A firm that hires out small camera aircraft, flown through video goggles, needs a 3-inch freestyle quadcopter. Hirers fly it round trees and goalposts and crash it often. Staff must be able to renew damaged parts at a bench between hirings, swap the pack without tools, and change settings over USB-C without opening the body. A lost aircraft must give its satellite position and make a noise. It flies in dry weather, from -10 to 35 °C.

The firm's goggles fix the video gear. The transmitter is 33.5 × 33.5 × 13 mm, with M2 threads on a 25.5 mm square. The camera is 20 mm wide, with M2 threads 8 mm above and below its middle on each flank. The firm also owns the packs: four cells, 14.8 V, 730 mAh, 70 g, with XT30 plugs.

It should be a middle-priced aircraft. The maker is a small builder of model aircraft who assembles by hand. He stocks no carbon-fibre sheet, and his printers take no rubbery material.

| Need | Target or limit |
|---|---|
| Yearly volume | 800 |
| Take-off mass with pack | under 250 g (legal class) |
| Propellers | 3 inch (76.2 mm) |
| Room in the hire case, without pack, propellers on | 190 long × 210 wide × 70 mm high |
| Standing thrust | at least 5 times take-off weight |
| Top speed | at least 120 km/h |
| Flight time on the pack | at least 5 minutes |
| Pack stays put | at 10 g |
| Knock of 30 g, all on one motor | no arm breaks |
| Camera tilt | level to 35° up, set by hand, held at 30 g |

The designer's answer:

**What 250 g leaves**

The pack takes 70 g, so everything else has 180 g. The pieces come to about 181 g by their volumes and the leads to about 6 g, so the aircraft is 7 g too heavy, and nearly every choice below answers to that. At 257 g it weighs 2.52 N. Five times that is 12.6 N of thrust, or 3.2 N a rotor; I size the structure for 5 N. A 30 g knock taken by one motor is 0.257 × 9.81 × 30 = 76 N.

Guards round the propellers would suit hirers. But a nylon ring 78 mm across, 12 mm high and 1 mm thick weighs 3 g, and four weigh 12 g. The propellers stay open. The flight controller therefore must never start them with the throttle open, and must stop all four when it senses a crash. Neither is in the model yet.

**Four discs round a narrow body**

The rotors stand 80 mm apart fore and aft, so the 76.2 mm discs pass with 3.8 mm between them. Across, they stand 113.7 mm apart. A square with the same 139 mm diagonal would bring the discs to within 11 mm of the centreline, and the camera cage reaches out to 14.5 mm at blade height. A square that clears the cage by 4 mm needs arms reaching 80 mm instead of 69.5, with about a quarter more bending at the root. The wide layout brings the discs in to 18.7 mm, which leaves 4.2 mm beside the cage.

The camera goes in the nose, the two control boards in the middle, the video transmitter in the tail and the pack on the roof. Slung below, the pack would take every landing.

**The arm that will break**

A frame cut in one piece saves screws, but one broken arm scraps it all. I use four separate arms between a 1.6 mm bottom plate and a 2 mm middle plate, with two screws each. One shape serves all four corners: two arms are turned over, so both faces are chamfered.

With no carbon sheet, the choice in stock is phenolic laminate or aluminium. Four arms 3.5 mm thick weigh about 11 g in laminate and 10 g more in aluminium. But at about 120 MPa the laminate breaks, which is 41 N at the motor and not 76. So the arms are glass-epoxy, routed without tooling from sheet that is bought in.

The arm is 3 mm thick, and the four weigh 13 g. Its worst section lies just outside the plates, 7.1 mm wide and 41 mm from the motor's axis, with a section modulus of 10.2 mm³ after chamfering. At 5 N it sees 5 × 41 / 10.2 = 20 MPa, and at 76 N it sees 76 × 41 / 10.2 = 305 MPa, against about 350. Laminate would have to be 4.8 mm thick for that, and the four would weigh 2 g more. The screws into the motors hold in 2 mm of thread; 1 mm longer, they would end within half a millimetre of the windings.

The plates bend too. A knock tips the arm between them: its heel bears on one, and the edge of the other takes 2.9 times the knock, 3.9 mm outside the arm's screw. That is 76 × 2.9 × 3.9 = 860 N mm. Beside the screw's hole the middle plate is 5.6 mm wide and the bottom plate 8.1 mm, so they see 230 and 250 MPa. In laminate, a 1.5 mm middle plate would crack at about 22 N from below and a 2 mm bottom plate at under 60 N from above, so both are glass-epoxy as well.

**Turning three inches at 45,000 rpm**

At three quarters of the radius the blade's chord advances 71 mm a turn. At 45,000 rpm that is 53 m/s, against the 33 m/s that 120 km/h asks, so the blade still pushes at top speed. A motor of 4,300 rpm per volt runs free at 63,600 rpm on 14.8 V. One of 3,000 stops at 44,400 with no load at all. I take a bought stator, 15 mm across and 5 mm tall, and drive the propeller directly.

The motor gives 2.2 mN m an ampere: 0.018 N m at 8 A steady and 0.035 at 16 A. I estimate 4.3 N standing thrust at 35,000 rpm. An ideal 3-inch disc needs 85 W for that, and 0.035 N m at that speed is 128 W, so the estimate asks 66 % of the ideal.

The base, bell and shaft are turned here. The base holds two 2 × 5 × 2.5 mm bearings on either side of a step. Thrust pulls the shaft up, its clip bears on the lower bearing, and that bearing bears on the step. The air gap is only 0.25 mm, so the bell cap's skirt is turned in one chucking with the shaft's bore, and the steel ring that carries the magnets is pressed onto it, 0.02 to 0.06 mm tight. Frost takes about 0.006 of that.

The propellers are moulded in polycarbonate, 1,600 a year of each hand. A blade weighs about 0.45 g with its centre 19.5 mm out, so at 45,000 rpm it pulls with 195 N. Over 14.6 mm² of root that is 13 MPa before bending, against a yield of about 60; bending and fatigue are still to be tested. Our press won't fill the outer blade much under 1.2 mm, which costs some drag.

**Nose, tail and roof**

The cage sides are milled from 7075 because they hold M2 threads only 2 mm deep and thin down to 1.3 mm beside the camera. Soft TPU inserts sit between cage and camera. The camera's screws run in curved slots in them, whose ends stop the tilt at 0 and 40°. At 30 g the 16 g camera, its centre about 4 mm off the axis, asks 0.02 N m. I estimate 0.4 N m of friction.

Inserts and feet work by being soft. Since we can't print such material, both are moulded. Side covers, nose tray and tail mount are sintered in PA12. Covers and tail mount have slit sleeves, 0.1 mm under size, that spring onto the standoffs. The tray holds the satellite module in clear view of the sky. Under the roof hangs a buzzer with a cell of its own, since a crash can throw the pack off. Its button faces the open right side, so that staff can silence it when they change the pack.

The 1.5 mm top plate is laminate and spans 80.6 mm between front and rear standoffs. The pack at 10 g puts 7 N on it, which gives about 20 MPa beside the strap slots, against about 120. At 2 mm it would see 11 MPa and weigh 1.4 g more.

**Boards and leads**

The lower board drives the motors. The upper one carries the processor and sensors, with its USB-C socket behind a window in the left cover. Both stand on silicone grommets, and the screws end 2.6 mm below the roof. Three leads run along the top of each arm under a tie. The two battery leads come down through a hole in the roof large enough for the XT30 plug, with a 35 V capacitor across their pads. The roof's devices share one plug, with slack to mate it while the roof is held 25 mm up.

**Putting it together and taking it apart**

Arms go on the bottom plate, then the middle plate with eight pressed-in nuts, then screws from below. Standoffs, motors, feet and boards follow, then video transmitter, tail mount, side covers and nose. The roof goes on next, and the propellers last.

A propeller or a foot comes off with two screws. An arm needs the roof and nose off, its side cover drawn up off the front standoff, one nut off the boards, its tie cut and its motor unscrewed, then two screws from below. That is a bench job. So is a motor, whose three leads are soldered to the lower board.

**Against the targets**

- Mass: missed; 181 g of pieces, about 6 g of leads and the 70 g pack make 257 g, and the chips on the boards come on top. Titanium screws would save about 5 g; where the rest comes off has to be worked out, and then each aircraft is to be weighed.
- Propellers: met, 76.2 mm.
- Case: met, about 165 × 190 × 60 mm over discs and antennas, against 190 × 210 × 70.
- Thrust: to be tested; the estimate is 17.2 N, 6.8 times the weight.
- Top speed: to be tested.
- Flight time: to be tested; a mean of 7 A would give 0.73 / 7 h, or 6.3 minutes, but only 5.0 with the usual fifth left in the pack.
- Pack at 10 g: met by the plate; the strap's grip is to be tested.
- Knock on one motor: not shown; at 76 N the arm sees 305 MPa against about 350, and the plates see less, but sheet 0.2 mm under size brings the arm to 350, and the notches at the screw holes aren't counted. The sheet's tolerance has to be fixed, and arms and plates load-tested.
- Camera tilt: range met, 0 to 40°; the hold at 30 g is to be tested, and so is setting it by hand, which asks about 0.4 / 0.017 = 24 N at the camera's face.
- USB-C, tool-free pack change, position and noise: provided for. If the pack comes unplugged, the buzzer sounds from its own cell, and the radio has to be set to store the last position received.
- Volume: moulds only where softness or blade shape asks for them. 800 a year means 3,200 hand-built motors; the hours have to be worked out.
- Price: not costed; parts and hours have to be, before release.
- Weather: the ring stays tight in frost; the heat of motors, boards and transmitter at 35 °C is to be tested.

Other weak spots stay open. The arms ring at an estimated 130 Hz, which will limit how sharply the controller can be tuned; flying has to show whether that is enough. At 22° of tilt the camera's face stands about 1 mm ahead of the cage along its line of sight, so a post met head-on strikes the camera first; the cage must come further forward. The nylon fittings may crack where rubbery ones would bend; crash tests must show which need thicker walls. The motor board relies on the rotors' wash: it would overheat at 40 A in still air, though the pack is empty after 66 seconds at that current. That can start a fire, so the board must sense its own heat and cut the motors back from 100 °C.

The model that follows doesn't have these changes or the savings in mass yet, and it can't be released until they are in.

design.py (build123d, millimetres) builds the pieces and their assembly, and ends with product, the parts list, where each made piece names the folder of its shop programs. Part 1 of 2:

FILE: design.py
"""A 3-inch freestyle quadcopter with digital video. x is forward, y left, z up."""
import functools
import math

from build123d import *


# ---------------------------------------------------------------- layout
DIAGONAL = 139
ROTOR_X = 40
ARM_REACH = DIAGONAL / 2
ARM_ANGLE = math.degrees(math.acos(ROTOR_X / ARM_REACH))
ROTOR_Y = ARM_REACH * math.sin(math.radians(ARM_ANGLE))
# name: side in x, side in y, sense of rotation, bearing of the first blade
ROTORS = {"rear right": (-1, -1, 1, 238), "front right": (1, -1, -1, 59),
          "front left": (1, 1, 1, 56), "rear left": (-1, 1, -1, 3)}
CORNERS = [(sx, sy) for sx, sy, _, _ in ROTORS.values()]
SIDES = (-1, 1)

BOTTOM_T, ARM_T, MIDDLE_T, TOP_T, PAD_T = 1.6, 3, 2, 1.5, 1.5
BAY_H = 23
BOTTOM_Z = 3.4
DECK_Z = BOTTOM_Z + BOTTOM_T
MOTOR_Z = DECK_Z + ARM_T
MIDDLE_TOP = MOTOR_Z + MIDDLE_T
TOP_Z = DECK_Z + BAY_H
ROOF_Z = TOP_Z + TOP_T

# ---------------------------------------------------------------- M2 fasteners
M2, M2_PITCH, M2_CORE, M2_CLEAR = 2, 0.4, 1.6, 2.2
BUTTON_D, BUTTON_H, KEY_AF = 3.5, 1.3, 1.3  # ISO 7380 pattern
SINK_D = 4.5  # ISO 10642 M2 head
STACK_SCREW_L = 22
PRESS_NUT_D, PRESS_NUT_H, PRESS_SHANK_D, PRESS_SHANK_L, PRESS_HOLE_D = 4, 1.5, 3.25, 1.3, 3.2

# ---------------------------------------------------------------- frame
STACK_PITCH, WIDE_PITCH = 20, 25.5  # the two usual board patterns
PLATE_CHAMFER = 0.4
ARM_SCREW = (12, 19.8)
REAR_POST, FRONT_POST = (-56.6, 9.75), (24, 12.5)
POST_D, POST_THREAD = 3.5, 5
NOSE_SCREW_X = 38.2
CAGE_SCREW_X = 47.2
VIDEO_X = -36.6
NOTCH_X, NOTCH_Y = 2.7, 16.2  # between the arm roots, for the side cover's tongue
ROOT_GAP = 0.1
SEAT_PCD, SEAT_SLOT_PCD, SEAT_HOLE_D, SEAT_LOBE_R = 12, 9, 5, 2.3
LUG_ANGLES = (45, 135, 225, 315)
# Arm edges as (along, across) from the aircraft's middle; across is positive toward the other arm of that side.
ARM_INNER = [(26.5, 4.6), (28.4, 4.1), (58, 3.3)]
ARM_OUTER = [(58, -2.6), (26.5, -3)]
ARM_FLARE, LOBE_REACH = (5.6, 17.5), 27
ARM_TIP = [(7, 4.3), (10.6, 1.3)]  # from the motor's axis
ARM_ROOT = [(15.2, 13.6), (15.2, 10.2), (11, 5.5), (ROOT_GAP / 2, 5.5), (ROOT_GAP / 2, NOTCH_Y - 2)]
BOTTOM_REAR = [(-57, 0), (-57, 5.5), (-59.6, 7.5), (-59.6, 12), (-55, 13), (-52.5, 15.3), (-47, 15.3), (-44, 13),
               (-30, 13), (-27, 15.3), (-21, 15.3), (-17.5, 14)]
BOTTOM_FRONT = [(18, 16), (25, 15.4), (28.5, 13.4), (35, 13.4), (39, 14.6), (50.6, 14.6, 0.6), (50.6, 10.2, 0.6), (47.5, 8), (47.5, 0)]
BOTTOM_WINDOWS = [(VIDEO_X, 13, 13), (0, 9, 8), (40, 10, 13)]  # x, length, width
MIDDLE_WINDOW = (9, 8)
TOP_EDGE = [(-56.3, 0), (-56.3, 5.5), (-59.3, 7.8), (-59.3, 12.3, 2.4), (-47.5, 12.5), (-45.5, 11.7), (-32, 11.7),
            (-28.5, 13.1), (-18.5, 13.1), (-15, 12.4), (17.5, 12.4), (21.2, 14.9), (26.5, 14.9), (28.5, 13.7),
            (35, 13.7), (36.8, 14.8), (40.8, 14.8, 0.8), (40.8, 10.4, 0.8), (36.5, 9), (36.5, 0)]
TAIL_SLOT = [(-49.3, 2.2), (-35, 2.2), (-25.5, 6.7), (-32.5, 6.7), (-35.5, 5.3), (-45.5, 5.3)]
MIDDLE_SLOT = [(-22.5, 3.6), (1, 3.6), (-4.5, 6.7), (-17.3, 6.7)]
FRONT_SLOT = [(7.5, 2.2), (16, 2.2), (12.5, 5.2), (4.7, 5.2)]
STRAP_X, STRAP_W, STRAP_T = -0.6, 15, 1.3
STRAP_SLOT_Y, STRAP_SLOT_L, STRAP_SLOT_W = 9.9, 17.5, 1.8
LEAD_HOLE_X, LEAD_HOLE, LEAD_HOLE_R = 23.2, (6.4, 11.6), 1.1  # passes the XT30 plug
COVER_PEG, PEG_HOLE_D = (-12.3, 9.05), 2.5  # under the pad
PAD_EDGE = [(-42.8, 0), (-40.5, 2.1), (-34.5, 2.1), (-26, 6.6), (-33, 6.6), (-35.5, 5.2), (-40.6, 5.2), (-40.6, 7.6),
            (-35.3, 10.4), (-10.3, 10.4), (-9.3, 8.9), (7.8, 8.9), (8.8, 10.4), (12.8, 10.4), (20.2, 6.8), (20.2, 3.6),
            (18.6, 2), (18.6, 0)]

# ---------------------------------------------------------------- camera cage, as (x, z)
CAGE_IN, CAGE_T, CAGE_CHAMFER = 10.5, 4, 0.25
CAGE_OUT = CAGE_IN + CAGE_T
RAIL_T = 2
RAIL_Z = TOP_Z - RAIL_T
CAGE_EDGE = [(20.6, TOP_Z, 0.4), (41.6, TOP_Z, 0.8), (41.6, ROOF_Z + 0.2, 0.4), (49.9, ROOF_Z + 0.2), (57.8, 8.8), (54, 3.8),
             (51.9, 3.8, 0.3), (51.1, DECK_Z, 0.8), (38.8, DECK_Z), (26.6, RAIL_Z, 0.8), (21.8, RAIL_Z, 0.5)]
CAGE_UPPER = [(29.2, RAIL_Z), (40.4, RAIL_Z), (40.4, 24), (49.3, 24), (53.1, 12.6), (37.2, 12.6), (35.4, 17.4)]
CAGE_LOWER = [(37.6, 11.3), (45.4, 11.3), (46.3, 10.3), (53.4, 10.3), (53.4, 8.5), (46, 8.5), (43.9, 6.8), (40.1, 6.8)]
CAGE_RECESS = [(29.2, RAIL_Z), (48.6, RAIL_Z), (54.4, 8.5), (46, 8.5), (43.9, 6.8), (40.1, 6.8), (35.4, 17.4)]
RECESS_Y = 12.6
INSERT_EDGE = [(28.6, RAIL_Z), (48.6, RAIL_Z), (53.6, 11), (46.2, 10.6), (44.5, 5.1), (36, 5.1), (33.4, 14.5), (29.6, 21)]
INSERT_SEAT = [(24, RAIL_Z), (48.8, RAIL_Z), (54.3, 9.4), (46.1, 9.4), (44.7, DECK_Z), (44.7, 2), (24, 2)]
INSERT_KEY = [(39, 24), *CAGE_UPPER[3:], (35.4, 22)]  # it fits the upper window, all but its upper rear corner
INSERT_WINDOW = [(36.8, 20.9), (48, 21.6), (50.4, 14.6), (39, 14.6)]
INSERT_T, INSERT_KEY_H = 1.4, 1
INSERT_SQUEEZE = 0.1  # of the soft insert, all round its key and against its seat

# ---------------------------------------------------------------- camera
CAMERA_X, CAMERA_Z, CAMERA_TILT, TILT_MAX = 38.3, 15.9, 22, 40
CAMERA_W, CAMERA_BACK, CAMERA_FRONT, HOOD_H, LENS_D = 20, 8.5, 17, 22.4, 14.4
CAMERA_SCREW_R, CAMERA_THREAD = 8, 3.2
CAMERA_HEAD_D, CAMERA_HEAD_H = 3.8, 1.3
CAMERA_SHOULDER_D, CAMERA_SHOULDER_L, CAMERA_SCREW_L = 2.5, 1.2, 2.5  # on its shoulder a screw nips the insert by 0.2
PIVOT_D, PIVOT_L, PIVOT_BOSS_D, PIVOT_PLAY = 2.5, 1.5, 3.2, 0.1  # a hole on the tilt axis in each flank
INSERT_Y = CAMERA_W / 2 + INSERT_T
SEAT_Y, HEAD_Y = INSERT_Y - INSERT_SQUEEZE, CAMERA_W / 2 + CAMERA_SHOULDER_L
HEAD_ROOM_Y, HEAD_ROOM_W = HEAD_Y + CAMERA_HEAD_H + 0.4, CAMERA_HEAD_D + 0.3

# ---------------------------------------------------------------- 1505 motor, z from its seat
BASE_T, BASE_HUB_D, LUG_W, LUG_REACH = 2.5, 9.6, 4.2, 8.1
TUBE_D, SHOULDER_D, STEP_D = 6.5, 7.6, 4.2
SHAFT_D, BEARING_D, BEARING_W, BALL_D = 2, 5, 2.5, 0.8  # MR52ZZ
BEARING_SEAT_D, BEARING_SEAT_BAND = BEARING_D - 0.01, (-0.004, 0.002)
STATOR_D, STATOR_H, STATOR_Z, SLOTS = 15, 5, 4.3, 9
STATOR_TOP = STATOR_Z + STATOR_H
BEARINGS_Z = (0.2, STATOR_TOP - BEARING_W)
YOKE_R, TOOTH_W, SHOE_T, SLOT_MOUTH, END_TURN = 4.1, 1.5, 0.5, 1.2, 0.9
AIR_GAP, POLES, MAGNET_W, MAGNET_H = 0.25, 12, 3.3, 5.5
BELL_D, RING_BORE, RING_Z, RING_H, BOND = 20, 18, 3.9, 6.8, 0.03
RING_TOP = RING_Z + RING_H
MAGNET_TOP = STATOR_TOP + 0.4
SKIRT_Z, SKIRT_BORE, SKIRT_PRESS = MAGNET_TOP - 0.5, 16.2, 0.06  # the skirt, turned with the shaft's bore, centres the ring
CAP_TOP, CAP_RIM_TOP, CAP_CHAMFER, CAP_SEAT_D = 12.7, 11.8, 0.7, 8.6
CAP_HUB_Z, CAP_HUB_D, CAP_ROOF_Z = 10, 7.8, 10.6
SPOKES, SPOKE_ROOT_W, SPOKE_TIP_W, WINDOW_R = 6, 1.7, 1, (4.6, 8.3)
SHAFT_PRESS, JOURNAL_PLAY, PILOT_D, PILOT_L = 0.02, 0.01, 1.5, 3.5
WAVE_STRIP, WAVE_T, WAVE_FREE = 0.1, 0.15, 0.26  # the wave washer preloads the bearings, and may be pressed flat
FLANGE_D, FLANGE_Z = 2.9, STATOR_TOP + WAVE_T  # the cap is pressed home on the shaft's flange
PUTTY = (0.8, 0.8, 2.5)  # deep, wide, high
SHIM_D, SHIM_T = 3, 0.2  # the shim is picked for each motor, and takes up the stack's scatter
CLIP_GROOVE_D, CLIP_T, CLIP_D, GROOVE_W = 1.5, 0.4, 4, 0.45  # DIN 6799 1.5
GROOVE_Z = BEARINGS_Z[0] - SHIM_T - CLIP_T
SHAFT_END, SEAT_END = -1.3, CAP_TOP - 0.25  # a cone from the pilot to the press seat leads the cap on
NOTCH_W, LEAD_IN = MAGNET_W + 0.1, 0.15

# ---------------------------------------------------------------- 3 x 3 x 3 propeller on a T-mount
PROP_D, BLADES, HUB_D, HUB_H = 76.2, 3, 10, 5.5
PROP_SCREW_PITCH, PROP_SCREW_ANGLE, PROP_BORE, PROP_HOLE = 5, 90, 1.55, M2_CLEAR
DRAFT = 1
HUB_POCKET_R, HUB_POCKET_D, HUB_POCKET_H = 2.6, 1.8, 4.2
GATE_D, ROOT_FILLET = 2.4, 0.7  # the bore's countersink takes the sprue off
# The root is wide, thick and filleted, and lies on the line of the blade's pull.
# radius, leading edge, trailing edge, height of mid-chord, pitch angle, thickness
BLADE = [(3.2, 3.1, -3, 2.7, 20, 2.5), (5, 3.2, -3.1, 2.8, 23, 2.4), (7.5, 3.9, -3.6, 2.9, 29, 1.9), (11, 5.1, -4.3, 3.1, 29, 1.4),
         (15, 5.7, -4.5, 3.1, 27, 1.25), (20, 6, -4.2, 3.1, 26, 1.2), (25, 5.7, -3.8, 3, 23, 1.2),
         (30, 5, -3.3, 2.9, 21, 1.2), (34, 3.8, -3, 2.8, 20, 1.2), (36.6, 2.5, -2.8, 2.6, 19, 1.15),
         (PROP_D / 2 - 0.1, 0.4, -2.6, 2.3, 18, 1.1)]
EDGE_T, CAMBER = 0.7, 0.04
CHORD_STATIONS = [0, 0.015, 0.06, 0.15, 0.3, 0.55, 0.78, 0.93, 1]
FULLNESS = [0, 0.52, 0.84, 0.97, 1, 1, 0.9, 0.6, 0]

# ---------------------------------------------------------------- fittings
SOFT, PRINTED = "TPU", "PA12"
FIT, GRIP = 0.15, 0.1  # play a side round printed pieces; under size of the bores that grip
SLIT, SLEEVE_SLIT = 1.3, 0.8  # the wider passes an antenna's lead
FITTING_TOP = TOP_Z - 0.3
SOLE_T, TOE_TOP = 1.9, 10.4
SOLE_EDGE = [(2.9, 1.3), (1, 4.4), (3.4, 7.6, 2.2), (7, 6), (9.5, 4.6)]  # from the motor's axis
# height, corner radius and outline of the skid and toe; the mould parts at the sole's top
FOOT_ROWS = [(0, 0.7, [(8, 1.9), (9.6, 1.9), (10.9, 0.9)]), (1, 1, [(7.2, 3.3), (9.8, 3.3), (12.2, 1.5)]),
             (DECK_Z - SOLE_T, 1.2, [(6.7, 5.5), (9.9, 4.7), (13.1, 1.9)]), (DECK_Z, 1.2, [(6.6, 5.9), (10, 4.9), (13.3, 2)]),
             (MOTOR_Z, 1.2, [(6.7, 5.7), (9.9, 4.8), (13.2, 1.9)]), (TOE_TOP, 0.8, [(8.8, 3.6), (10.2, 3.2), (11.9, 1.3)])]
# Steel bushes and brass sleeves carry the screws' preload past the feet and the tray
BUSH_D, BUSH_L, BUSH_FLANGE_D, BUSH_FLANGE_T, BUSH_BORE = 3.5, 1.7, 5, 0.3, 2.1
SPACER_D = 3
COVER_WALL, COVER_Y, COVER_SKIRT_Y, COVER_HEM_Z, COVER_CREASE_Z = 1.6, 18.5, 18, 14.2, 21.5
COVER_PLAN = [(-19.2, 16.1), (-15.5, COVER_Y), (15.5, COVER_Y), (24.6, 15)]
TONGUE_X, SLEEVE_TOP, COVER_LIP_Y = NOTCH_X - FIT, 19.8, 11.2
COVER_EDGE = [(-19.2, 13.6), (-19.2, 20.3), (-13, 26.8), (7, 26.8), (8.5, FITTING_TOP), (15, FITTING_TOP), (20.6, 23), (22.4, SLEEVE_TOP),
              (27, SLEEVE_TOP), (27, DECK_Z), (17.8, DECK_Z), (17.8, 12), (16, COVER_HEM_Z), (5.3, COVER_HEM_Z),
              (TONGUE_X, MIDDLE_TOP), (TONGUE_X, DECK_Z), (-TONGUE_X, DECK_Z), (-TONGUE_X, MIDDLE_TOP),
              (-5.3, COVER_HEM_Z), (-17, COVER_HEM_Z)]
SLEEVE_D, SLEEVE_BORE = 5.6, POST_D - GRIP
PEG_LUG, PEG_TOP = (3.4, 4.4, 2), ROOF_Z - 0.4
USB_WINDOW, USB_Z, USB_LINTEL_Y = (12.7, 6.2), 22.5, 13.8  # takes a USB-C plug's grip of 12.35 x 6.5
TRAY_BASE_T, TRAY_SINK, TRAY_TOP, TRAY_REAR, TRAY_FRONT, TRAY_W = 2.5, 1, 40.5, 27.6, 44.2, 17.2
TRAY_CHIN = [(38.5, ROOF_Z + TRAY_BASE_T), (TRAY_FRONT, 36.2)]
TRAY_BASE = [(26.4, 0), (26.4, 5.6), (21.2, 10.4), (21.2, 14.9), (26.5, 14.9), (28.5, 13.7), (35, 13.7), (36.8, 14.8),
             (40.8, 14.8, 0.8), (40.8, 10.4, 0.8), (38.5, 9), (38.5, 0)]
GPS_X, GPS_Z, GPS_BOARD, GPS_BOARD_T, GPS_PATCH, GPS_PATCH_T, GPS_CAN, GPS_CAN_T = 35, 37.7, 14.6, 0.8, 12, 3, 11, 1.6
ANTENNA_ROOT, ANTENNA_WAY = (-66, 7.7, 25.6), (-14.4, 15.4, 31.2)
STALK_D, STALK_GRIP, STALK_L, CAP_D, CAP_L = 3.4, 8, 20, 13.6, 15.4
ANTENNA_TURNS = (40, 5)  # of each cap's flutes about its stalk
SOCKET_D, COLLAR_D, COLLAR_T = 5.8, 7.4, 1
SPARE_SOCKET, SPARE_LEAN, SPARE_L = (-67.3, 0, 28.4), 30, 8
WEB_X, WEB_T, SLEEVE_SEAM_Z = -59.4, 1.6, 20.6
DIPOLE_X, DIPOLE_Z, DIPOLE_HUB_D, DIPOLE_HUB_L, DIPOLE_L, WHIP_D = -64.8, 7.9, 3.2, 24, 58, 1.2
DIPOLE_EYE_D, DIPOLE_EYE_Y = 5.4, (8.6, 14)

# ---------------------------------------------------------------- electrics
VIDEO_W, VIDEO_H, VIDEO_THREAD = 33.5, 13, 4
VENT_PITCH, VENT = 1.75, (1, 3.8)
HARNESS_Y, HARNESS_Z, COAX_Y, COAX_RISE = -7.4, 11, 7, 55  # both leads leave above the speed controller's edge
COAX_OUTLET = Pos(VIDEO_W / 2 - 0.9, COAX_Y, VIDEO_H - 0.5) * Rot(0, 90 - COAX_RISE, 0)
AERIAL_Y, AERIAL_Z, AERIAL_DEEP = 3, 8.6, 1.5
BOARD_T, BOARD_HOLE_D = 1.6, 3
GROMMET_D, GROMMET_FOOT, GROMMET_L = 4.4, 1.8, 5.8
GROMMET_Z = MIDDLE_TOP + PRESS_NUT_H
ESC_Z = GROMMET_Z + GROMMET_FOOT
GROMMET_TOP = GROMMET_Z + 2 * GROMMET_L
FC_Z = GROMMET_TOP - GROMMET_FOOT - BOARD_T  # the grommets' long ends meet between the boards
ESC_EDGE = [(-15.6, 0), (-15.6, 6.4), (-17.4, 7.2), (-17.4, 14.5), (-15.2, 16), (15.2, 16), (17.4, 14.5), (17.4, 8), (20, 6.6), (20, 0)]
PHASE_PADS_X, PHASE_PAD_Y, PHASE_HOLE_D = (2, 6, 14.4), 14.4, 1.3
BATTERY_PAD, BATTERY_HOLE_D = (17.4, 4), 2.9
CAPACITOR_PAD, CAPACITOR_HOLE_D = (18.4, 0.95), 0.8
FC_SIZE, FC_CORNER = (30, 29), 2.5
SOCKET_H, SOCKET_PITCH, SOCKET_SET_BACK, MATED_L, GRIP_L = 2.9, 1, 0.6, 3, 2  # JST SH: a plug goes 3 in and stands 2 out
STACK_WAYS, VIDEO_WAYS, ROOF_WAYS = 8, 6, 10
CAPACITOR_X, CAPACITOR_D, CAPACITOR_L = 22, 8, 11.5
BUZZER_AT, BUZZER = (-47, -6.2), (12, 10.6, 7)  # with its own cell
RECEIVER_AT, RECEIVER = (-44, 5.4), (16, 11, 3.2)
PLUG_AT, PLUG_PITCH, PLUG_YAW = (-26.5, -2, 36.6), 15, 12
PLUG_W, PLUG_H, PLUG_L, PLUG_PINS = 10.2, 5.2, 10.5, 5  # XT30
PLUS_SIDE = -1  # an XT30's square end is plus, and lies to the right; its chamfered end is minus
PHASE_WIRE_D, POWER_WIRE_D, SIGNAL_WIRE_D, COAX_D = 1.4, 3, 0.7, 1.1
TIE_AT, TIE_W, TIE_T = 29.6, 1.8, 0.7
SHRINK_AT, SHRINK_L, SHRINK_T = 52, 8.5, 0.3

LOW = (Align.CENTER, Align.CENTER, Align.MIN)
HIGH = (Align.CENTER, Align.CENTER, Align.MAX)


# ================================================================ sketch helpers
def outline(points, radius=0.0):
    """A face through (x, y) corners, each rounded by radius or by a third value of its own."""
    corners, ends, edges = [Vector(p[0], p[1]) for p in points], [], []
    for k, here in enumerate(corners):
        back, on = corners[k - 1] - here, corners[(k + 1) % len(corners)] - here
        half = math.radians(back.get_angle(on)) / 2
        wanted = points[k][2] if len(points[k]) > 2 else radius
        if not wanted or half > math.radians(89):
            ends.append((here, here))
            continue
        run = min(wanted / math.tan(half), 0.48 * back.length, 0.48 * on.length)
        sag = run * math.tan(half) * (1 / math.sin(half) - 1)
        back, on = back.normalized(), on.normalized()
        ends.append((here + back * run, here + on * run))
        edges.append(Edge.make_three_point_arc(ends[-1][0], here + (back + on).normalized() * sag, ends[-1][1]))
    edges += [Edge.make_line(ends[k - 1][1], ends[k][0]) for k in range(len(ends))]
    face = Face(Wire.combine(edges)[0])
    return face if face.normal_at().Z > 0 else -face


def flipped(points):
    return [(p[0], -p[1], *p[2:]) for p in reversed(points)]


def both_halves(points):
    """A whole outline from its half at y >= 0."""
    half = [p for k, p in enumerate(points) if p[1] or points[k - 1 if k else 1][0] != p[0]]
    return half + flipped([p for p in half if p[1]])


def fore_and_aft(points):
    return [(-p[0], *p[1:]) for p in reversed(points)] + list(points)


def turned(point, angle):
    c, s = math.cos(math.radians(angle)), math.sin(math.radians(angle))
    return (point[0] * c - point[1] * s, point[0] * s + point[1] * c, *point[2:])


def pattern(x, y, about=0):
    return [(about + sx * x, sy * y) for sx, sy in CORNERS]


def pair(x, y):
    return [(x, side * y) for side in SIDES]


def ribbon(points, thickness):
    """A strip of even thickness along (x, y, bend radius) corners."""
    line, sides = [Vector(p[0], p[1]) for p in points], ([], [])
    for k, here in enumerate(line):
        a = (here - line[k - 1] if k else line[1] - here).normalized()
        b = (line[k + 1] - here).normalized() if k < len(line) - 1 else a
        left = Vector(-a.Y - b.Y, a.X + b.X) / (1 + a.dot(b)) * thickness / 2
        inward = math.copysign(thickness / 2, a.cross(b).Z)
        for way, side in zip(SIDES, sides):
            spot = here + left * way
            side.append((spot.X, spot.Y, points[k][2] - way * inward if len(points[k]) > 2 else 0))
    return outline(sides[0] + sides[1][::-1])


def flank(y):
    """The upright plane at y, sketched in (x, z); it extrudes toward -y."""
    return Plane.XZ.offset(-y)


def tilt_arcs(width):
    """The two curved slots that the camera's screws sweep."""
    with BuildSketch() as arcs:
        for start in (90, 270):
            with BuildLine(mode=Mode.PRIVATE):
                way = CenterArc((CAMERA_X, CAMERA_Z), CAMERA_SCREW_R, start, TILT_MAX)
            SlotArc(way, width)
    return arcs.sketch


STACK_HOLES = pattern(STACK_PITCH / 2, STACK_PITCH / 2)
SPARE_HOLES = pattern(WIDE_PITCH / 2, WIDE_PITCH / 2)
ARM_HOLES = pattern(*ARM_SCREW)
VIDEO_HOLES = pattern(WIDE_PITCH / 2, WIDE_PITCH / 2, VIDEO_X)
POST_HOLES = pair(*REAR_POST) + pair(*FRONT_POST)
CAGE_HOLES = pair(CAGE_SCREW_X, FRONT_POST[1])
NOSE_HOLES = pair(NOSE_SCREW_X, FRONT_POST[1])
LUG_HOLES = [turned((SEAT_PCD / 2, 0), angle) for angle in LUG_ANGLES]
PROP_HOLES = [turned((side * PROP_SCREW_PITCH / 2, 0), PROP_SCREW_ANGLE) for side in SIDES]
LOBE = [ARM_FLARE, turned((LOBE_REACH, ARM_INNER[0][1], 2.5), ARM_ANGLE), turned((LOBE_REACH, ARM_OUTER[1][1], 2.5), ARM_ANGLE)]


# ================================================================ frame
def make_bottom_plate():
    with BuildPart() as plate:
        with BuildSketch():
            add(outline(both_halves(BOTTOM_REAR + fore_and_aft(LOBE) + BOTTOM_FRONT), 2))
            for x, length, width in BOTTOM_WINDOWS:
                with Locations((x, 0)):
                    RectangleRounded(length, width, 2.5, mode=Mode.SUBTRACT)
            with Locations(STACK_HOLES + SPARE_HOLES + ARM_HOLES + VIDEO_HOLES + POST_HOLES + CAGE_HOLES
                           + pattern(STACK_PITCH / 2, STACK_PITCH / 2, VIDEO_X)):
                Circle(M2_CLEAR / 2, mode=Mode.SUBTRACT)
        extrude(amount=BOTTOM_T)
        with Locations(STACK_HOLES):  # countersinks
            Cone(SINK_D / 2, M2_CLEAR / 2, (SINK_D - M2_CLEAR) / 2, align=LOW, mode=Mode.SUBTRACT)
    return plate.part


def make_arm():
    """Along x from the aircraft's middle. One shape serves all four corners: two are turned over."""
    root = [turned(p, -ARM_ANGLE) for p in ARM_ROOT + [(NOTCH_X, NOTCH_Y - 2), (NOTCH_X, NOTCH_Y + 0.2), ARM_FLARE]]
    seat = [(-8.6, 3.3), (-6.9, 4.4), (-5.2, 7.3, SEAT_LOBE_R), (-1.6, 5.6), (1.6, 5.6), (5.2, 7.3, SEAT_LOBE_R), *ARM_TIP]
    seat = [(ARM_REACH + p[0], *p[1:]) for p in seat]
    with BuildPart() as arm:
        with BuildSketch():
            add(outline(root + ARM_INNER + seat + flipped(seat[1:]) + ARM_OUTER, 1.6))
            with Locations([turned(holes[2], -ARM_ANGLE) for holes in (STACK_HOLES, SPARE_HOLES, ARM_HOLES)]):
                Circle(M2_CLEAR / 2, mode=Mode.SUBTRACT)
            with Locations((ARM_REACH, 0)):
                Circle(SEAT_HOLE_D / 2, mode=Mode.SUBTRACT)
                with PolarLocations((SEAT_PCD + SEAT_SLOT_PCD) / 4, len(LUG_ANGLES), LUG_ANGLES[0]):
                    SlotCenterToCenter((SEAT_PCD - SEAT_SLOT_PCD) / 2, M2_CLEAR, mode=Mode.SUBTRACT)
        extrude(amount=ARM_T)
        chamfer([edge for face in arm.faces().filter_by(Plane.XY) for edge in face.outer_wire().edges()], PLATE_CHAMFER)
    return arm.part


def make_middle_plate():
    quarter = [(NOTCH_X, NOTCH_Y - 0.1), *LOBE, *ARM_ROOT[:2], (12, 5)]
    with BuildPart() as plate:
        with BuildSketch():
            add(outline(both_halves(fore_and_aft(quarter)), 2))
            RectangleRounded(*MIDDLE_WINDOW, 2.5, mode=Mode.SUBTRACT)
            with Locations(STACK_HOLES + ARM_HOLES):
                Circle(PRESS_HOLE_D / 2, mode=Mode.SUBTRACT)
            with Locations(SPARE_HOLES):
                Circle(M2_CLEAR / 2, mode=Mode.SUBTRACT)
        extrude(amount=MIDDLE_T)
        chamfer(plate.faces().sort_by(Axis.Z)[-1].outer_wire().edges(), PLATE_CHAMFER)
    return plate.part


def make_top_plate():
    with BuildPart() as plate:
        with BuildSketch():
            add(outline(both_halves(TOP_EDGE), 2))
            for slot in (TAIL_SLOT, MIDDLE_SLOT, FRONT_SLOT):
                add([outline(slot, 0.8), outline(flipped(slot), 0.8)], mode=Mode.SUBTRACT)
            with Locations(pair(STRAP_X, STRAP_SLOT_Y)):
                SlotOverall(STRAP_SLOT_L, STRAP_SLOT_W, mode=Mode.SUBTRACT)
            with Locations((LEAD_HOLE_X, 0)):
                RectangleRounded(*LEAD_HOLE, LEAD_HOLE_R, mode=Mode.SUBTRACT)
            with Locations(pair(*COVER_PEG)):
                Circle(PEG_HOLE_D / 2, mode=Mode.SUBTRACT)
            with Locations(POST_HOLES + NOSE_HOLES):
                Circle(M2_CLEAR / 2, mode=Mode.SUBTRACT)
        extrude(amount=TOP_T)
        chamfer(plate.faces().sort_by(Axis.Z)[-1].outer_wire().edges(), PLATE_CHAMFER)
    return plate.part


def make_battery_pad():
    with BuildPart() as pad:
        with BuildSketch():
            add(outline(both_halves(PAD_EDGE), 0.6))
            for slot in (MIDDLE_SLOT, FRONT_SLOT):
                add([outline(slot, 0.6), outline(flipped(slot), 0.6)], mode=Mode.SUBTRACT)
        extrude(amount=PAD_T)
    return pad.part


def standoff(length):
    with BuildPart() as post:
        Cylinder(POST_D / 2, length, align=LOW)
        chamfer(post.edges().filter_by(GeomType.CIRCLE), 0.2)
        Cylinder(M2 / 2, POST_THREAD, align=LOW, mode=Mode.SUBTRACT)
        with Locations((0, 0, length)):
            Cylinder(M2 / 2, POST_THREAD, align=HIGH, mode=Mode.SUBTRACT)
        for z, way in ((0, LOW), (length, HIGH)):
            with Locations((0, 0, z)):
                Cylinder(M2_CORE / 2, POST_THREAD + 1.5, align=way, mode=Mode.SUBTRACT)
    return post.part


def make_rear_standoff():
    return standoff(BAY_H)


def make_front_standoff():
    return standoff(BAY_H - RAIL_T)


@functools.cache
def make_left_cage_side():
    with BuildPart() as cage:
        with BuildSketch(flank(CAGE_OUT)):
            add(outline(CAGE_EDGE, 1))
        extrude(amount=CAGE_T)
        chamfer(cage.edges().group_by(Axis.Y)[-1], CAGE_CHAMFER)
        with BuildSketch(flank(CAGE_OUT)):
            add([outline(CAGE_UPPER, 0.8), outline(CAGE_LOWER, 0.8)])
        extrude(amount=CAGE_T, mode=Mode.SUBTRACT)
        with BuildSketch(flank(CAGE_OUT)):
            add(outline(CAGE_RECESS, 0.8))
        extrude(amount=CAGE_OUT - RECESS_Y, mode=Mode.SUBTRACT)
        with BuildSketch(flank(SEAT_Y)):  # seat for the insert
            add(outline(INSERT_SEAT, 0.8))
        extrude(amount=INSERT_T, mode=Mode.SUBTRACT)
        with BuildSketch(flank(HEAD_ROOM_Y)):  # room for the camera's screw heads
            add(tilt_arcs(HEAD_ROOM_W))
        extrude(amount=CAGE_T, mode=Mode.SUBTRACT)
        with Locations((*FRONT_POST, TOP_Z)):
            Cylinder(M2_CLEAR / 2, RAIL_T, align=HIGH, mode=Mode.SUBTRACT)
        with Locations((NOSE_SCREW_X, FRONT_POST[1], TOP_Z)):
            Cylinder(M2 / 2, RAIL_T, align=HIGH, mode=Mode.SUBTRACT)
        with Locations((CAGE_SCREW_X, FRONT_POST[1], DECK_Z)):
            Cylinder(M2 / 2, CAGE_LOWER[4][1] - DECK_Z, align=LOW, mode=Mode.SUBTRACT)
    return cage.part


def make_right_cage_side():
    return mirror(make_left_cage_side(), Plane.XZ)


# ================================================================ fittings
@functools.cache
def make_left_camera_insert():
    """Shore 85 A. Its key is squeezed into the cage's window; the camera turns on its stub."""
    with BuildPart() as insert:
        with BuildSketch(flank(INSERT_Y)):
            add(outline(INSERT_EDGE, 1))
        extrude(amount=INSERT_T)
        with BuildSketch(flank(INSERT_Y)):
            add(outline(INSERT_KEY, 0.8))
            offset(amount=INSERT_SQUEEZE)
            add(tilt_arcs(HEAD_ROOM_W), mode=Mode.SUBTRACT)
        extrude(amount=-INSERT_KEY_H)
        with BuildSketch(flank(CAGE_OUT)):
            add(outline(INSERT_WINDOW, 0.8))
            add(tilt_arcs(CAMERA_SHOULDER_D + PIVOT_PLAY))
        extrude(amount=CAGE_OUT, mode=Mode.SUBTRACT)
        with Locations(flank(CAMERA_W / 2) * Pos(CAMERA_X, CAMERA_Z)):  # the pivot
            Cylinder(PIVOT_BOSS_D / 2, INSERT_T, align=HIGH)
            Cylinder((PIVOT_D - PIVOT_PLAY) / 2, PIVOT_L, align=LOW)
        chamfer(insert.edges().group_by(Axis.Y)[0], 0.3)
    return insert.part


def make_right_camera_insert():
    return mirror(make_left_camera_insert(), Plane.XZ)


def make_foot():
    """Shore 95 A, about the motor's axis, x along the arm: a sole under the two outer screws, a toe round the tip and a skid."""
    with BuildPart() as foot:
        for z, corner, edge in FOOT_ROWS:
            with BuildSketch(Plane.XY.offset(z)):
                add(outline(both_halves(edge), corner))
        loft(ruled=True)
        with BuildSketch(Plane.XY.offset(DECK_Z)):
            add(outline(both_halves([(5.2, 7.3), *ARM_TIP])))
        extrude(amount=TOE_TOP - DECK_Z, taper=-DRAFT, mode=Mode.SUBTRACT)
        with BuildSketch(Plane.XY.offset(DECK_Z - SOLE_T)):
            add(outline(both_halves(SOLE_EDGE), 1.2))
        extrude(amount=SOLE_T)
        with Locations([(x, y, DECK_Z - SOLE_T) for x, y in LUG_HOLES if x > 0]):
            Cylinder((BUSH_D - GRIP) / 2, SOLE_T, align=LOW, mode=Mode.SUBTRACT)
            Cone(BUSH_FLANGE_D / 2 + 0.3, BUSH_FLANGE_D / 2 + 0.2, BOTTOM_Z, align=HIGH, mode=Mode.SUBTRACT)
    return foot.part


def slit_bores(posts):
    """The bores of sleeves that spring onto their standoffs, each slit toward the aircraft's middle."""
    with BuildPart() as bores:
        for x, y in posts:
            with Locations(Pos(x, y, DECK_Z) * Rot(0, 0, math.copysign(90, -y))):
                Cylinder(SLEEVE_BORE / 2, BAY_H, align=LOW)
                Box(SLEEVE_D / 2 + 0.1, SLEEVE_SLIT, BAY_H, align=(Align.MIN, Align.CENTER, Align.MIN))
    return bores.part


def cover_body(inset):
    """The faceted bulk of the left side cover, or with an inset the room inside it."""
    (x0, y0), (x1, y1), (x2, y2), (x3, y3) = COVER_PLAN
    plan = [(x0 - inset, y0 - 1.55 * inset), (x1 - 0.15 * inset, y1 - inset), (x2 - 0.2 * inset, y2 - inset), (x3 + inset, y3 - 1.45 * inset)]
    crease = COVER_CREASE_Z - 0.4 * inset
    section = [(COVER_SKIRT_Y - inset, 0), (COVER_SKIRT_Y - inset, MIDDLE_TOP), (COVER_Y - inset, COVER_HEM_Z),
               (COVER_Y - inset, crease), (COVER_Y - inset - (ROOF_Z - crease), ROOF_Z)]
    with BuildPart() as bulk:
        with BuildSketch():
            add(outline([(plan[0][0], 0), *plan, (plan[-1][0], 0)]))
        extrude(amount=ROOF_Z)
        with BuildSketch(Plane.YZ):
            add(outline([(0, 0), *section, (0, ROOF_Z)]))
        extrude(amount=30, both=True, mode=Mode.INTERSECT)
    return bulk.part


@functools.cache
def side_cover():
    with BuildPart() as cover:
        add(cover_body(0))
        add(cover_body(COVER_WALL), mode=Mode.SUBTRACT)
        split(bisect_by=flank(COVER_LIP_Y), keep=Keep.BOTTOM)
        with Locations(FRONT_POST):
            Cylinder(SLEEVE_D / 2, SLEEVE_TOP, align=LOW)
        add(slit_bores([FRONT_POST]), mode=Mode.SUBTRACT)
        with BuildSketch(flank(COVER_Y + 1)):
            add(outline(COVER_EDGE))
        extrude(amount=COVER_Y, mode=Mode.INTERSECT)
        with Locations((*COVER_PEG, FITTING_TOP)):  # a peg in the top plate keeps the cover from swinging about its sleeve
            with Locations((0, (PEG_LUG[1] - PEG_LUG[0]) / 2 + 0.3)):
                Box(*PEG_LUG, align=HIGH)
            Cylinder(PEG_HOLE_D / 2 - FIT, PEG_TOP - FITTING_TOP, align=LOW)
        chamfer(cover.edges().group_by(Axis.Z)[-1], 0.3)
    return cover.part


def make_right_side_cover():
    return mirror(side_cover(), Plane.XZ)


def make_left_side_cover():
    with BuildPart() as cover:
        add(side_cover())
        with BuildSketch(flank(COVER_Y)):  # way to the USB-C socket
            with Locations((0, USB_Z)):
                RectangleRounded(*USB_WINDOW, 2)
        extrude(amount=COVER_Y, mode=Mode.SUBTRACT)
        with Locations((0, USB_LINTEL_Y, USB_Z)):
            Box(USB_WINDOW[0], COVER_Y, BAY_H, align=(Align.CENTER, Align.MIN, Align.MIN), mode=Mode.SUBTRACT)
    return cover.part


def make_nose_tray():
    """The satellite module slides in from the rear, under three lips."""
    base_top, half, room = ROOF_Z + TRAY_BASE_T, TRAY_W / 2, GPS_BOARD / 2 + FIT
    with BuildPart() as tray:
        with BuildSketch(Plane.XY.offset(base_top)):
            add(outline(both_halves([(TRAY_REAR, half), (TRAY_FRONT - 1.4, half), (TRAY_FRONT, half - 1.6)])))
        extrude(amount=TRAY_TOP - base_top)
        chamfer(tray.edges().group_by(Axis.Z)[-1], 0.5)
        with BuildSketch(Plane.XZ):
            add(outline([*TRAY_CHIN, (TRAY_FRONT, base_top)]))
        extrude(amount=half, both=True, mode=Mode.SUBTRACT)
        with BuildSketch(Plane.XY.offset(ROOF_Z)):
            add(outline(both_halves(TRAY_BASE), 1.5))
        extrude(amount=TRAY_BASE_T)
        with BuildSketch(Plane.YZ.offset(GPS_X + room)):
            lip, can = GPS_PATCH / 2 + 2 * FIT, GPS_CAN / 2 + 0.5
            add(outline([(y, z) for z, y in both_halves(
                [(GPS_Z - GPS_CAN_T - 0.3, can), (GPS_Z, can), (GPS_Z, room), (GPS_Z + GPS_BOARD_T, room),
                 (GPS_Z + GPS_BOARD_T + room - lip, lip), (TRAY_TOP, lip)])]))
        extrude(amount=-TRAY_FRONT + TRAY_REAR, mode=Mode.SUBTRACT)
        with BuildSketch(Plane.XZ):
            add(outline([(GPS_X + room, GPS_Z + GPS_BOARD_T), (GPS_X + room, TRAY_TOP), (GPS_X + lip, TRAY_TOP),
                         (GPS_X + lip, GPS_Z + GPS_BOARD_T + room - lip)]))
        extrude(amount=3.6, both=True)
        with Locations([(x, y, ROOF_Z) for x, y in pair(*FRONT_POST) + NOSE_HOLES]):
            Cylinder((SPACER_D - GRIP) / 2, TRAY_BASE_T, align=LOW, mode=Mode.SUBTRACT)
        with Locations([(x, y, base_top) for x, y in pair(*FRONT_POST)]):
            Cylinder(BUTTON_D / 2 + FIT, TRAY_SINK, align=HIGH, mode=Mode.SUBTRACT)
    return tray.part


def antenna_plane(side):
    """At the mouth of an antenna's socket, z along the stalk."""
    way = Vector(ANTENNA_WAY[0], side * ANTENNA_WAY[1], ANTENNA_WAY[2])
    return Plane((ANTENNA_ROOT[0], side * ANTENNA_ROOT[1], ANTENNA_ROOT[2]), x_dir=Vector(-way.Z, 0, way.X), z_dir=way)


def make_tail_mount():
    """Two sleeves and a web, two sockets for the video antennas, a spare one between them, and eyes for the dipole."""
    spare = Plane(SPARE_SOCKET, x_dir=(0, 1, 0), z_dir=(-math.sin(math.radians(SPARE_LEAN)), 0, math.cos(math.radians(SPARE_LEAN))))
    sockets = [(antenna_plane(side), STALK_GRIP) for side in SIDES] + [(spare, SPARE_L)]
    with BuildPart() as mount:
        with BuildSketch(Plane.XY.offset(DECK_Z)):
            with Locations(pair(*REAR_POST)):
                Circle(SLEEVE_D / 2)
        extrude(amount=FITTING_TOP - DECK_Z)
        with Locations([(x, y, SLEEVE_SEAM_Z) for x, y in pair(*REAR_POST)]):
            add(tube(SLEEVE_D + 1, SLEEVE_D - 0.4, 0.3), mode=Mode.SUBTRACT)
        with BuildSketch(Plane.XY.offset(DECK_Z)):
            with Locations((WEB_X + WEB_T / 2 + 0.1, 0)):
                Rectangle(WEB_T, 2 * REAR_POST[1])
        extrude(amount=FITTING_TOP - DECK_Z)
        for side in SIDES:
            with BuildSketch(flank(side * 6.6)):  # gusset under a socket
                add(outline([(WEB_X + 0.8, 11.5), (WEB_X + 0.8, 22.6), (-63.6, 22.6), (-65.2, 19.6)]))
            extrude(amount=1.9, both=True)
            with BuildSketch(flank(side * 1.9)):  # rib to the spare socket
                add(outline([(WEB_X + 0.8, 19), (WEB_X + 0.8, 27.6), (-64.4, 26.4), (-62.6, 22)]))
            extrude(amount=0.7, both=True)
            with BuildSketch(flank(side * sum(DIPOLE_EYE_Y) / 2)):
                with Locations((DIPOLE_X, DIPOLE_Z)):
                    Circle(DIPOLE_EYE_D / 2)
            extrude(amount=(DIPOLE_EYE_Y[1] - DIPOLE_EYE_Y[0]) / 2, both=True)
            with BuildSketch(Plane.XY.offset(DECK_Z)):
                add(outline([(DIPOLE_X, side * (DIPOLE_EYE_Y[0] + 0.3)), (DIPOLE_X, side * (DIPOLE_EYE_Y[1] - 0.3)),
                             (REAR_POST[0], side * (REAR_POST[1] + 2.4)), (REAR_POST[0], side * (REAR_POST[1] - 2))]))
            extrude(amount=4.6)
        for plane, length in sockets:
            with Locations(plane):
                Cylinder(SOCKET_D / 2, length, align=HIGH)
                Cylinder(COLLAR_D / 2, COLLAR_T, align=HIGH)
        for plane, length in sockets:
            with Locations(plane):
                Cylinder((STALK_D - GRIP) / 2, length + 0.5, align=HIGH, mode=Mode.SUBTRACT)
        with Locations([antenna_plane(side) for side in SIDES]):
            Box(COLLAR_D, SLIT, STALK_GRIP + 0.5, align=(Align.MIN, Align.CENTER, Align.MAX), mode=Mode.SUBTRACT)
        add(slit_bores(pair(*REAR_POST)), mode=Mode.SUBTRACT)
        with Locations((DIPOLE_X, 0, DIPOLE_Z)):
            Cylinder((DIPOLE_HUB_D - GRIP) / 2, DIPOLE_L, rotation=(90, 0, 0), mode=Mode.SUBTRACT)
            Box(DIPOLE_EYE_D, DIPOLE_L, SLIT, align=(Align.MAX, Align.CENTER, Align.CENTER), mode=Mode.SUBTRACT)
        with BuildSketch(Plane.YZ.offset(WEB_X - 2.5)):  # window for the coaxial leads
            add(outline([(-4.4, 8), (4.4, 8), (4.4, 16), (0, 20.4), (-4.4, 16)], 1))
        extrude(amount=6, mode=Mode.SUBTRACT)
    return mount.part


# ================================================================ motor
def turned_section(points):
    """The half section (radius, z) of a round piece, ready to revolve."""
    return Plane.XZ * outline(points)


def make_motor_base():
    low, high = BEARINGS_Z[0] + BEARING_W, BEARINGS_Z[1]
    bore, tube, lead = BEARING_SEAT_D / 2, TUBE_D / 2 - BOND, LEAD_IN
    lug = [(0, LUG_W / 2), (LUG_REACH - 0.9, LUG_W / 2), (LUG_REACH, LUG_W / 2 - 0.9)]
    with BuildPart() as base:
        with BuildSketch() as plan:
            with PolarLocations(0, len(LUG_ANGLES), LUG_ANGLES[0]):
                add(outline(both_halves(lug)))
            Circle(BASE_HUB_D / 2)
            fillet([v for v in plan.vertices() if abs(math.hypot(v.X, v.Y) - BASE_HUB_D / 2) < 0.01 and min(abs(v.X), abs(v.Y)) > 0.1], 0.8)
            with Locations(LUG_HOLES):
                Circle(M2 / 2, mode=Mode.SUBTRACT)
        extrude(amount=BASE_T)
        revolve(turned_section([(0, BASE_T), (SHOULDER_D / 2, BASE_T), (SHOULDER_D / 2, STATOR_Z), (tube, STATOR_Z),
                                (tube, STATOR_TOP - lead), (tube - lead, STATOR_TOP), (0, STATOR_TOP)]), Axis.Z)
        revolve(turned_section([(0, 0), (bore + lead, 0), (bore, lead), (bore, low), (STEP_D / 2, low), (STEP_D / 2, high),
                                (bore, high), (bore, STATOR_TOP - lead), (bore + lead, STATOR_TOP), (0, STATOR_TOP)]),
                Axis.Z, mode=Mode.SUBTRACT)
    return base.part


def cap_window():
    """One window of the bell, about the x axis, between two tapering spokes."""
    half = 180 / SPOKES
    inner = turned((WINDOW_R[0], -SPOKE_ROOT_W / 2), half)
    outer = turned((WINDOW_R[1] + 0.2, -SPOKE_TIP_W / 2), half)
    with BuildSketch() as window:
        add(outline(both_halves([inner, outer, (BELL_D, 0)])))
        Circle(WINDOW_R[1], mode=Mode.INTERSECT)
        fillet(window.vertices(), 0.8)
    return window.sketch

def make_bell_cap():
    rim, skirt, bore = BELL_D / 2, (RING_BORE + SKIRT_PRESS) / 2, SHAFT_D / 2
    with BuildPart() as cap:
        revolve(turned_section([
            (bore, CAP_HUB_Z + LEAD_IN), (bore + LEAD_IN, CAP_HUB_Z), (CAP_HUB_D / 2, CAP_HUB_Z),
            (CAP_HUB_D / 2, CAP_ROOF_Z), (SKIRT_BORE / 2, CAP_ROOF_Z), (SKIRT_BORE / 2, SKIRT_Z), (skirt, SKIRT_Z),
            (skirt, RING_TOP), (rim, RING_TOP), (rim, CAP_RIM_TOP - CAP_CHAMFER), (rim - CAP_CHAMFER, CAP_RIM_TOP),
            (CAP_SEAT_D / 2, CAP_TOP), (bore, CAP_TOP)]), Axis.Z)
        with BuildSketch(Plane.XY.offset(MAGNET_TOP)):  # notches that space the magnets
            with PolarLocations(skirt, POLES):
                Rectangle(3, NOTCH_W)
        extrude(amount=-1, mode=Mode.SUBTRACT)
        with BuildSketch(Plane.XY.offset(CAP_TOP)):
            with PolarLocations(0, SPOKES):
                add(cap_window())
            with Locations(PROP_HOLES):
                Circle(M2 / 2)
        extrude(amount=-(CAP_TOP - RING_Z), mode=Mode.SUBTRACT)
    return cap.part


def make_flux_ring():
    with BuildPart() as ring:
        with Locations((0, 0, RING_Z)):
            Cylinder(BELL_D / 2, RING_H, align=LOW)
            Cylinder(RING_BORE / 2, RING_H, align=LOW, mode=Mode.SUBTRACT)
        chamfer(ring.edges().filter_by(GeomType.CIRCLE), LEAD_IN)
    return ring.part


def make_motor_shaft():
    journal, seat, groove, pilot = (SHAFT_D - JOURNAL_PLAY) / 2, (SHAFT_D + SHAFT_PRESS) / 2, CLIP_GROOVE_D / 2, PILOT_D / 2
    top = CAP_TOP + PILOT_L
    with BuildPart() as shaft:
        revolve(turned_section([
            (0, SHAFT_END), (journal - LEAD_IN, SHAFT_END), (journal, SHAFT_END + LEAD_IN), (journal, GROOVE_Z), (groove, GROOVE_Z),
            (groove, GROOVE_Z + GROOVE_W), (journal, GROOVE_Z + GROOVE_W), (journal, FLANGE_Z), (FLANGE_D / 2, FLANGE_Z),
            (FLANGE_D / 2, CAP_HUB_Z), (seat, CAP_HUB_Z), (seat, SEAT_END), (pilot, CAP_TOP), (pilot, top - 0.2), (pilot - 0.2, top), (0, top)]), Axis.Z)
    return shaft.part


def make_stator_core():
    with BuildPart() as core:
        with BuildSketch(Plane.XY.offset(STATOR_Z)):
            Circle(STATOR_D / 2)
            Circle(STATOR_D / 2 - SHOE_T, mode=Mode.SUBTRACT)
            with PolarLocations(STATOR_D / 2, SLOTS, 180 / SLOTS):
                Rectangle(2, SLOT_MOUTH, mode=Mode.SUBTRACT)
            with PolarLocations((YOKE_R + STATOR_D / 2 - SHOE_T) / 2, SLOTS):
                Rectangle(STATOR_D / 2 - YOKE_R, TOOTH_W)
            Circle(YOKE_R)
            Circle(TUBE_D / 2, mode=Mode.SUBTRACT)
        extrude(amount=STATOR_H)
    return core.part


def make_winding():
    """Nine coils and the ring of their links."""
    inner, outer = YOKE_R + 0.05, STATOR_D / 2 - SHOE_T - 0.35
    with BuildPart() as coil:
        for radius, width in ((inner, 2.7), (outer, 4.2)):
            with BuildSketch(Plane.YZ.offset(radius)):
                with Locations((0, STATOR_Z + STATOR_H / 2)):
                    RectangleRounded(width, STATOR_H + 2 * END_TURN, 1.1)
        loft(ruled=True)
        with Locations((0, 0, STATOR_Z)):
            Box(STATOR_D, TOOTH_W, STATOR_H, align=LOW, mode=Mode.SUBTRACT)
    with BuildPart() as winding:
        with PolarLocations(0, SLOTS):
            add(coil.part)
        with BuildSketch(Plane.XY.offset(STATOR_Z - END_TURN + 0.1)):
            Circle(inner + 1.2)
            Circle(inner + 0.4, mode=Mode.SUBTRACT)
        extrude(amount=0.5)
    return winding.part


def make_magnet():
    with BuildPart() as magnet:
        with BuildSketch(Plane.XY.offset(MAGNET_TOP)):
            Circle(RING_BORE / 2 - BOND)
            Circle(STATOR_D / 2 + AIR_GAP, mode=Mode.SUBTRACT)
            Rectangle(BELL_D, MAGNET_W, align=(Align.MIN, Align.CENTER), mode=Mode.INTERSECT)
        extrude(amount=-MAGNET_H)
    return magnet.part


def make_balancing_putty():
    """A dab between two magnets; its place and size differ from bell to bell."""
    with BuildPart() as putty:
        with BuildSketch(Plane.XY.offset(RING_Z + 0.5)):
            Circle(RING_BORE / 2)
            with PolarLocations(RING_BORE / 2, 1, 180 / POLES):
                RectangleRounded(2 * PUTTY[0], PUTTY[1], 0.3, mode=Mode.INTERSECT)
        extrude(amount=PUTTY[2])
    return putty.part


def tube(outside, bore, length):
    with BuildPart() as ring:
        Cylinder(outside / 2, length, align=LOW)
        Cylinder(bore / 2, length, align=LOW, mode=Mode.SUBTRACT)
    return ring.part


def ball_track(play=0.0):
    """The room that a bearing's balls sweep."""
    return Solid.make_torus((SHAFT_D + BEARING_D) / 4, BALL_D / 2 + play, Plane.XY.offset(BEARING_W / 2))


def make_inner_ring():
    with BuildPart() as ring:
        add(tube(SHIM_D, SHAFT_D, BEARING_W))
        add(ball_track(0.02), mode=Mode.SUBTRACT)
    return ring.part


def make_outer_ring():
    """With its shields and balls."""
    with BuildPart() as ring:
        add(tube(BEARING_D, STEP_D, BEARING_W))
        with Locations((0, 0, 0.2)):
            add(tube(STEP_D, SHIM_D + 0.1, BEARING_W - 0.4))
        add(ball_track())
    return ring.part


def make_shim():
    return tube(SHIM_D, SHAFT_D + 0.05, SHIM_T)


def make_wave_washer():
    """Drawn flat, at its fitted height."""
    return tube(SHIM_D, SHAFT_D + 0.05, WAVE_T)


def make_e_clip():
    with BuildPart() as clip:
        add(tube(CLIP_D, CLIP_GROOVE_D, CLIP_T))
        with BuildSketch():
            add(outline(both_halves([(0, 0.64), (0.6, 0.64), (CLIP_D / 2, 1.2)])))
        extrude(amount=CLIP_T, mode=Mode.SUBTRACT)
    return clip.part


# ================================================================ propeller
def blade_lines(radius, lead, trail, height, angle, thickness):
    """Points on the underside and the back of a cambered aerofoil, for a blade along x that turns anticlockwise."""
    slope, chord, depth = math.tan(math.radians(angle)), lead - trail, thickness / math.cos(math.radians(angle))
    return [[Vector(radius, lead - f * chord, height + (0.5 - f) * chord * slope + 4 * CAMBER * chord * f * (1 - f)
                    + way * (depth * full + EDGE_T * f * (1 - full)) / 2)
             for f, full in zip(CHORD_STATIONS, FULLNESS)] for way in SIDES]


def blade_section(*row):
    """One curve from the trailing edge round the nose and back."""
    under, over = blade_lines(*row)
    run = [math.sqrt(f) for f in CHORD_STATIONS]
    return Wire([Edge.make_spline(under[:0:-1] + over, parameters=[-t for t in run[:0:-1]] + run), Edge.make_line(over[-1], under[-1])])


def hub_pocket():
    return Solid.make_cone(HUB_POCKET_D / 2, HUB_POCKET_D / 2 - HUB_POCKET_H * math.tan(math.radians(DRAFT)), HUB_POCKET_H)


def blade():
    return Solid.make_loft([blade_section(*row) for row in BLADE])


@functools.cache
def hub_and_blades():
    with BuildPart() as body:
        Cone(HUB_D / 2 + HUB_H * math.tan(math.radians(DRAFT)), HUB_D / 2, HUB_H, align=LOW, rotation=(0, 0, 180))
        fillet(body.edges().group_by(Axis.Z)[-1], 0.3)
        with PolarLocations(0, BLADES):
            add(blade())
        fillet([edge for edge in body.edges(Select.NEW) if edge.length > 1], ROOT_FILLET)
    return body.part


@functools.cache
def make_ccw_propeller():
    with BuildPart() as prop:
        add(hub_and_blades())
        with BuildSketch():
            Circle(PROP_BORE / 2)
            with Locations(PROP_HOLES):
                Circle(PROP_HOLE / 2)
        extrude(amount=HUB_H, mode=Mode.SUBTRACT)
        Cone(GATE_D / 2, PROP_BORE / 2, (GATE_D - PROP_BORE) / 2, align=LOW, mode=Mode.SUBTRACT)
        with PolarLocations(HUB_POCKET_R, 2):
            add(hub_pocket(), mode=Mode.SUBTRACT)
    return prop.part


def make_cw_propeller():
    return mirror(make_ccw_propeller(), Plane.XZ)


# ================================================================ boards
def make_speed_controller():
    with BuildPart() as board:
        with BuildSketch():
            add(outline(both_halves(ESC_EDGE), 1))
            with Locations(STACK_HOLES):
                Circle(BOARD_HOLE_D / 2, mode=Mode.SUBTRACT)
            with Locations([spot for x in PHASE_PADS_X for spot in pattern(x, PHASE_PAD_Y)]):
                Circle(PHASE_HOLE_D / 2, mode=Mode.SUBTRACT)
            for spot, hole in ((BATTERY_PAD, BATTERY_HOLE_D), (CAPACITOR_PAD, CAPACITOR_HOLE_D)):
                with Locations(pair(*spot)):
                    Circle(hole / 2, mode=Mode.SUBTRACT)
        extrude(amount=BOARD_T)
    return board.part


def make_flight_controller():
    with BuildPart() as board:
        with BuildSketch():
            RectangleRounded(*FC_SIZE, FC_CORNER)
            with Locations(STACK_HOLES):
                Circle(BOARD_HOLE_D / 2, mode=Mode.SUBTRACT)
        extrude(amount=BOARD_T)
    return board.part


def make_grommet():
    flange, waist, top = GROMMET_D / 2, BOARD_HOLE_D / 2, GROMMET_FOOT + BOARD_T
    with BuildPart() as grommet:
        revolve(turned_section([(M2 / 2 + 0.02, 0), (flange - 0.3, 0), (flange, 0.6), (flange, GROMMET_FOOT), (waist, GROMMET_FOOT), (waist, top),
                                (flange, top), (flange, GROMMET_L - 0.6), (flange - 0.3, GROMMET_L), (M2 / 2 + 0.02, GROMMET_L)]), Axis.Z)
    return grommet.part


# ================================================================ bought units
def make_camera():
    """About its tilt axis, looking along x."""
    half = CAMERA_W / 2
    rows = [(-CAMERA_BACK, 17, 13, 2.5), (-3, CAMERA_W, CAMERA_W, 1), (4, CAMERA_W, CAMERA_W, 1), (9, 19.4, 19.4, 5.5),
            (12.5, 19.4, 19.8, 7), (CAMERA_FRONT, 19.8, HOOD_H, 7.5)]
    with BuildPart() as camera:
        for x, width, height, corner in rows:
            with BuildSketch(Plane.YZ.offset(x)):
                RectangleRounded(width, height, corner)
        loft(ruled=True)
        with BuildSketch(Plane.XZ):  # the hood keeps a lip above and below the lens
            add(outline(both_halves([(CAMERA_FRONT - 1.1, 8.2), (CAMERA_FRONT, 9.6), (CAMERA_FRONT + 1, 9.6)])))
        extrude(amount=half, both=True, mode=Mode.SUBTRACT)
        with BuildSketch(Plane.YZ.offset(CAMERA_FRONT - 1.1)):
            Circle(LENS_D / 2 + 0.7)
        extrude(amount=0.6)
        with BuildSketch(Plane.YZ.offset(CAMERA_FRONT)):
            Circle(LENS_D / 2)
        extrude(amount=-2.5, mode=Mode.SUBTRACT)
        with BuildSketch(Plane.YZ.offset(CAMERA_FRONT - 1.1)):  # seam round the bezel
            Circle(LENS_D / 2 + 1.1)
            Circle(LENS_D / 2 + 0.7, mode=Mode.SUBTRACT)
        extrude(amount=-0.5, mode=Mode.SUBTRACT)
        with BuildSketch(Plane.YZ.offset(CAMERA_FRONT)):  # slots in the hood's lips
            for middle in (90, 270):
                with BuildLine(mode=Mode.PRIVATE):
                    way = CenterArc((0, 0), HOOD_H / 2 - 1.4, middle - 22, 44)
                SlotArc(way, 0.8)
        extrude(amount=-1, mode=Mode.SUBTRACT)
        with Locations([(0, side * half, 0) for side in SIDES]):
            Cylinder(PIVOT_D / 2, 2 * (PIVOT_L + 0.3), rotation=(90, 0, 0), mode=Mode.SUBTRACT)
        with Locations([(0, sy * (half - CAMERA_THREAD / 2), sz * CAMERA_SCREW_R) for sy, sz in CORNERS]):
            Cylinder(M2 / 2, CAMERA_THREAD, rotation=(90, 0, 0), mode=Mode.SUBTRACT)
    return camera.part


def make_lens():
    with BuildPart() as lens:
        with BuildSketch():
            with BuildLine():
                Polyline((CAMERA_FRONT - 0.9, LENS_D / 2), (CAMERA_FRONT - 2.5, LENS_D / 2), (CAMERA_FRONT - 2.5, 0), (CAMERA_FRONT, 0))
                TangentArc((CAMERA_FRONT, 0), (CAMERA_FRONT - 0.9, LENS_D / 2), tangent=(0, 1))
            make_face()
        revolve(axis=Axis.X)
    return lens.part


def plug_face(ways, inset=0.0):
    """The section of a JST SH plug; two cut corners key it."""
    w, h = (ways + 1) * SOCKET_PITCH / 2 - inset, SOCKET_H / 2 - inset
    return outline([(-w, -h), (w, -h), (w, h - 0.5), (w - 0.5, h), (0.5 - w, h), (-w, h - 0.5)])


def make_signal_plug(ways, inside=0):
    """From the socket's mouth along x. The length inside a board's socket is left off"""
    with BuildPart() as plug:
        with BuildSketch(Plane.YZ.offset(-inside)):
            add(plug_face(ways))
        extrude(amount=inside + GRIP_L)
    return plug.part
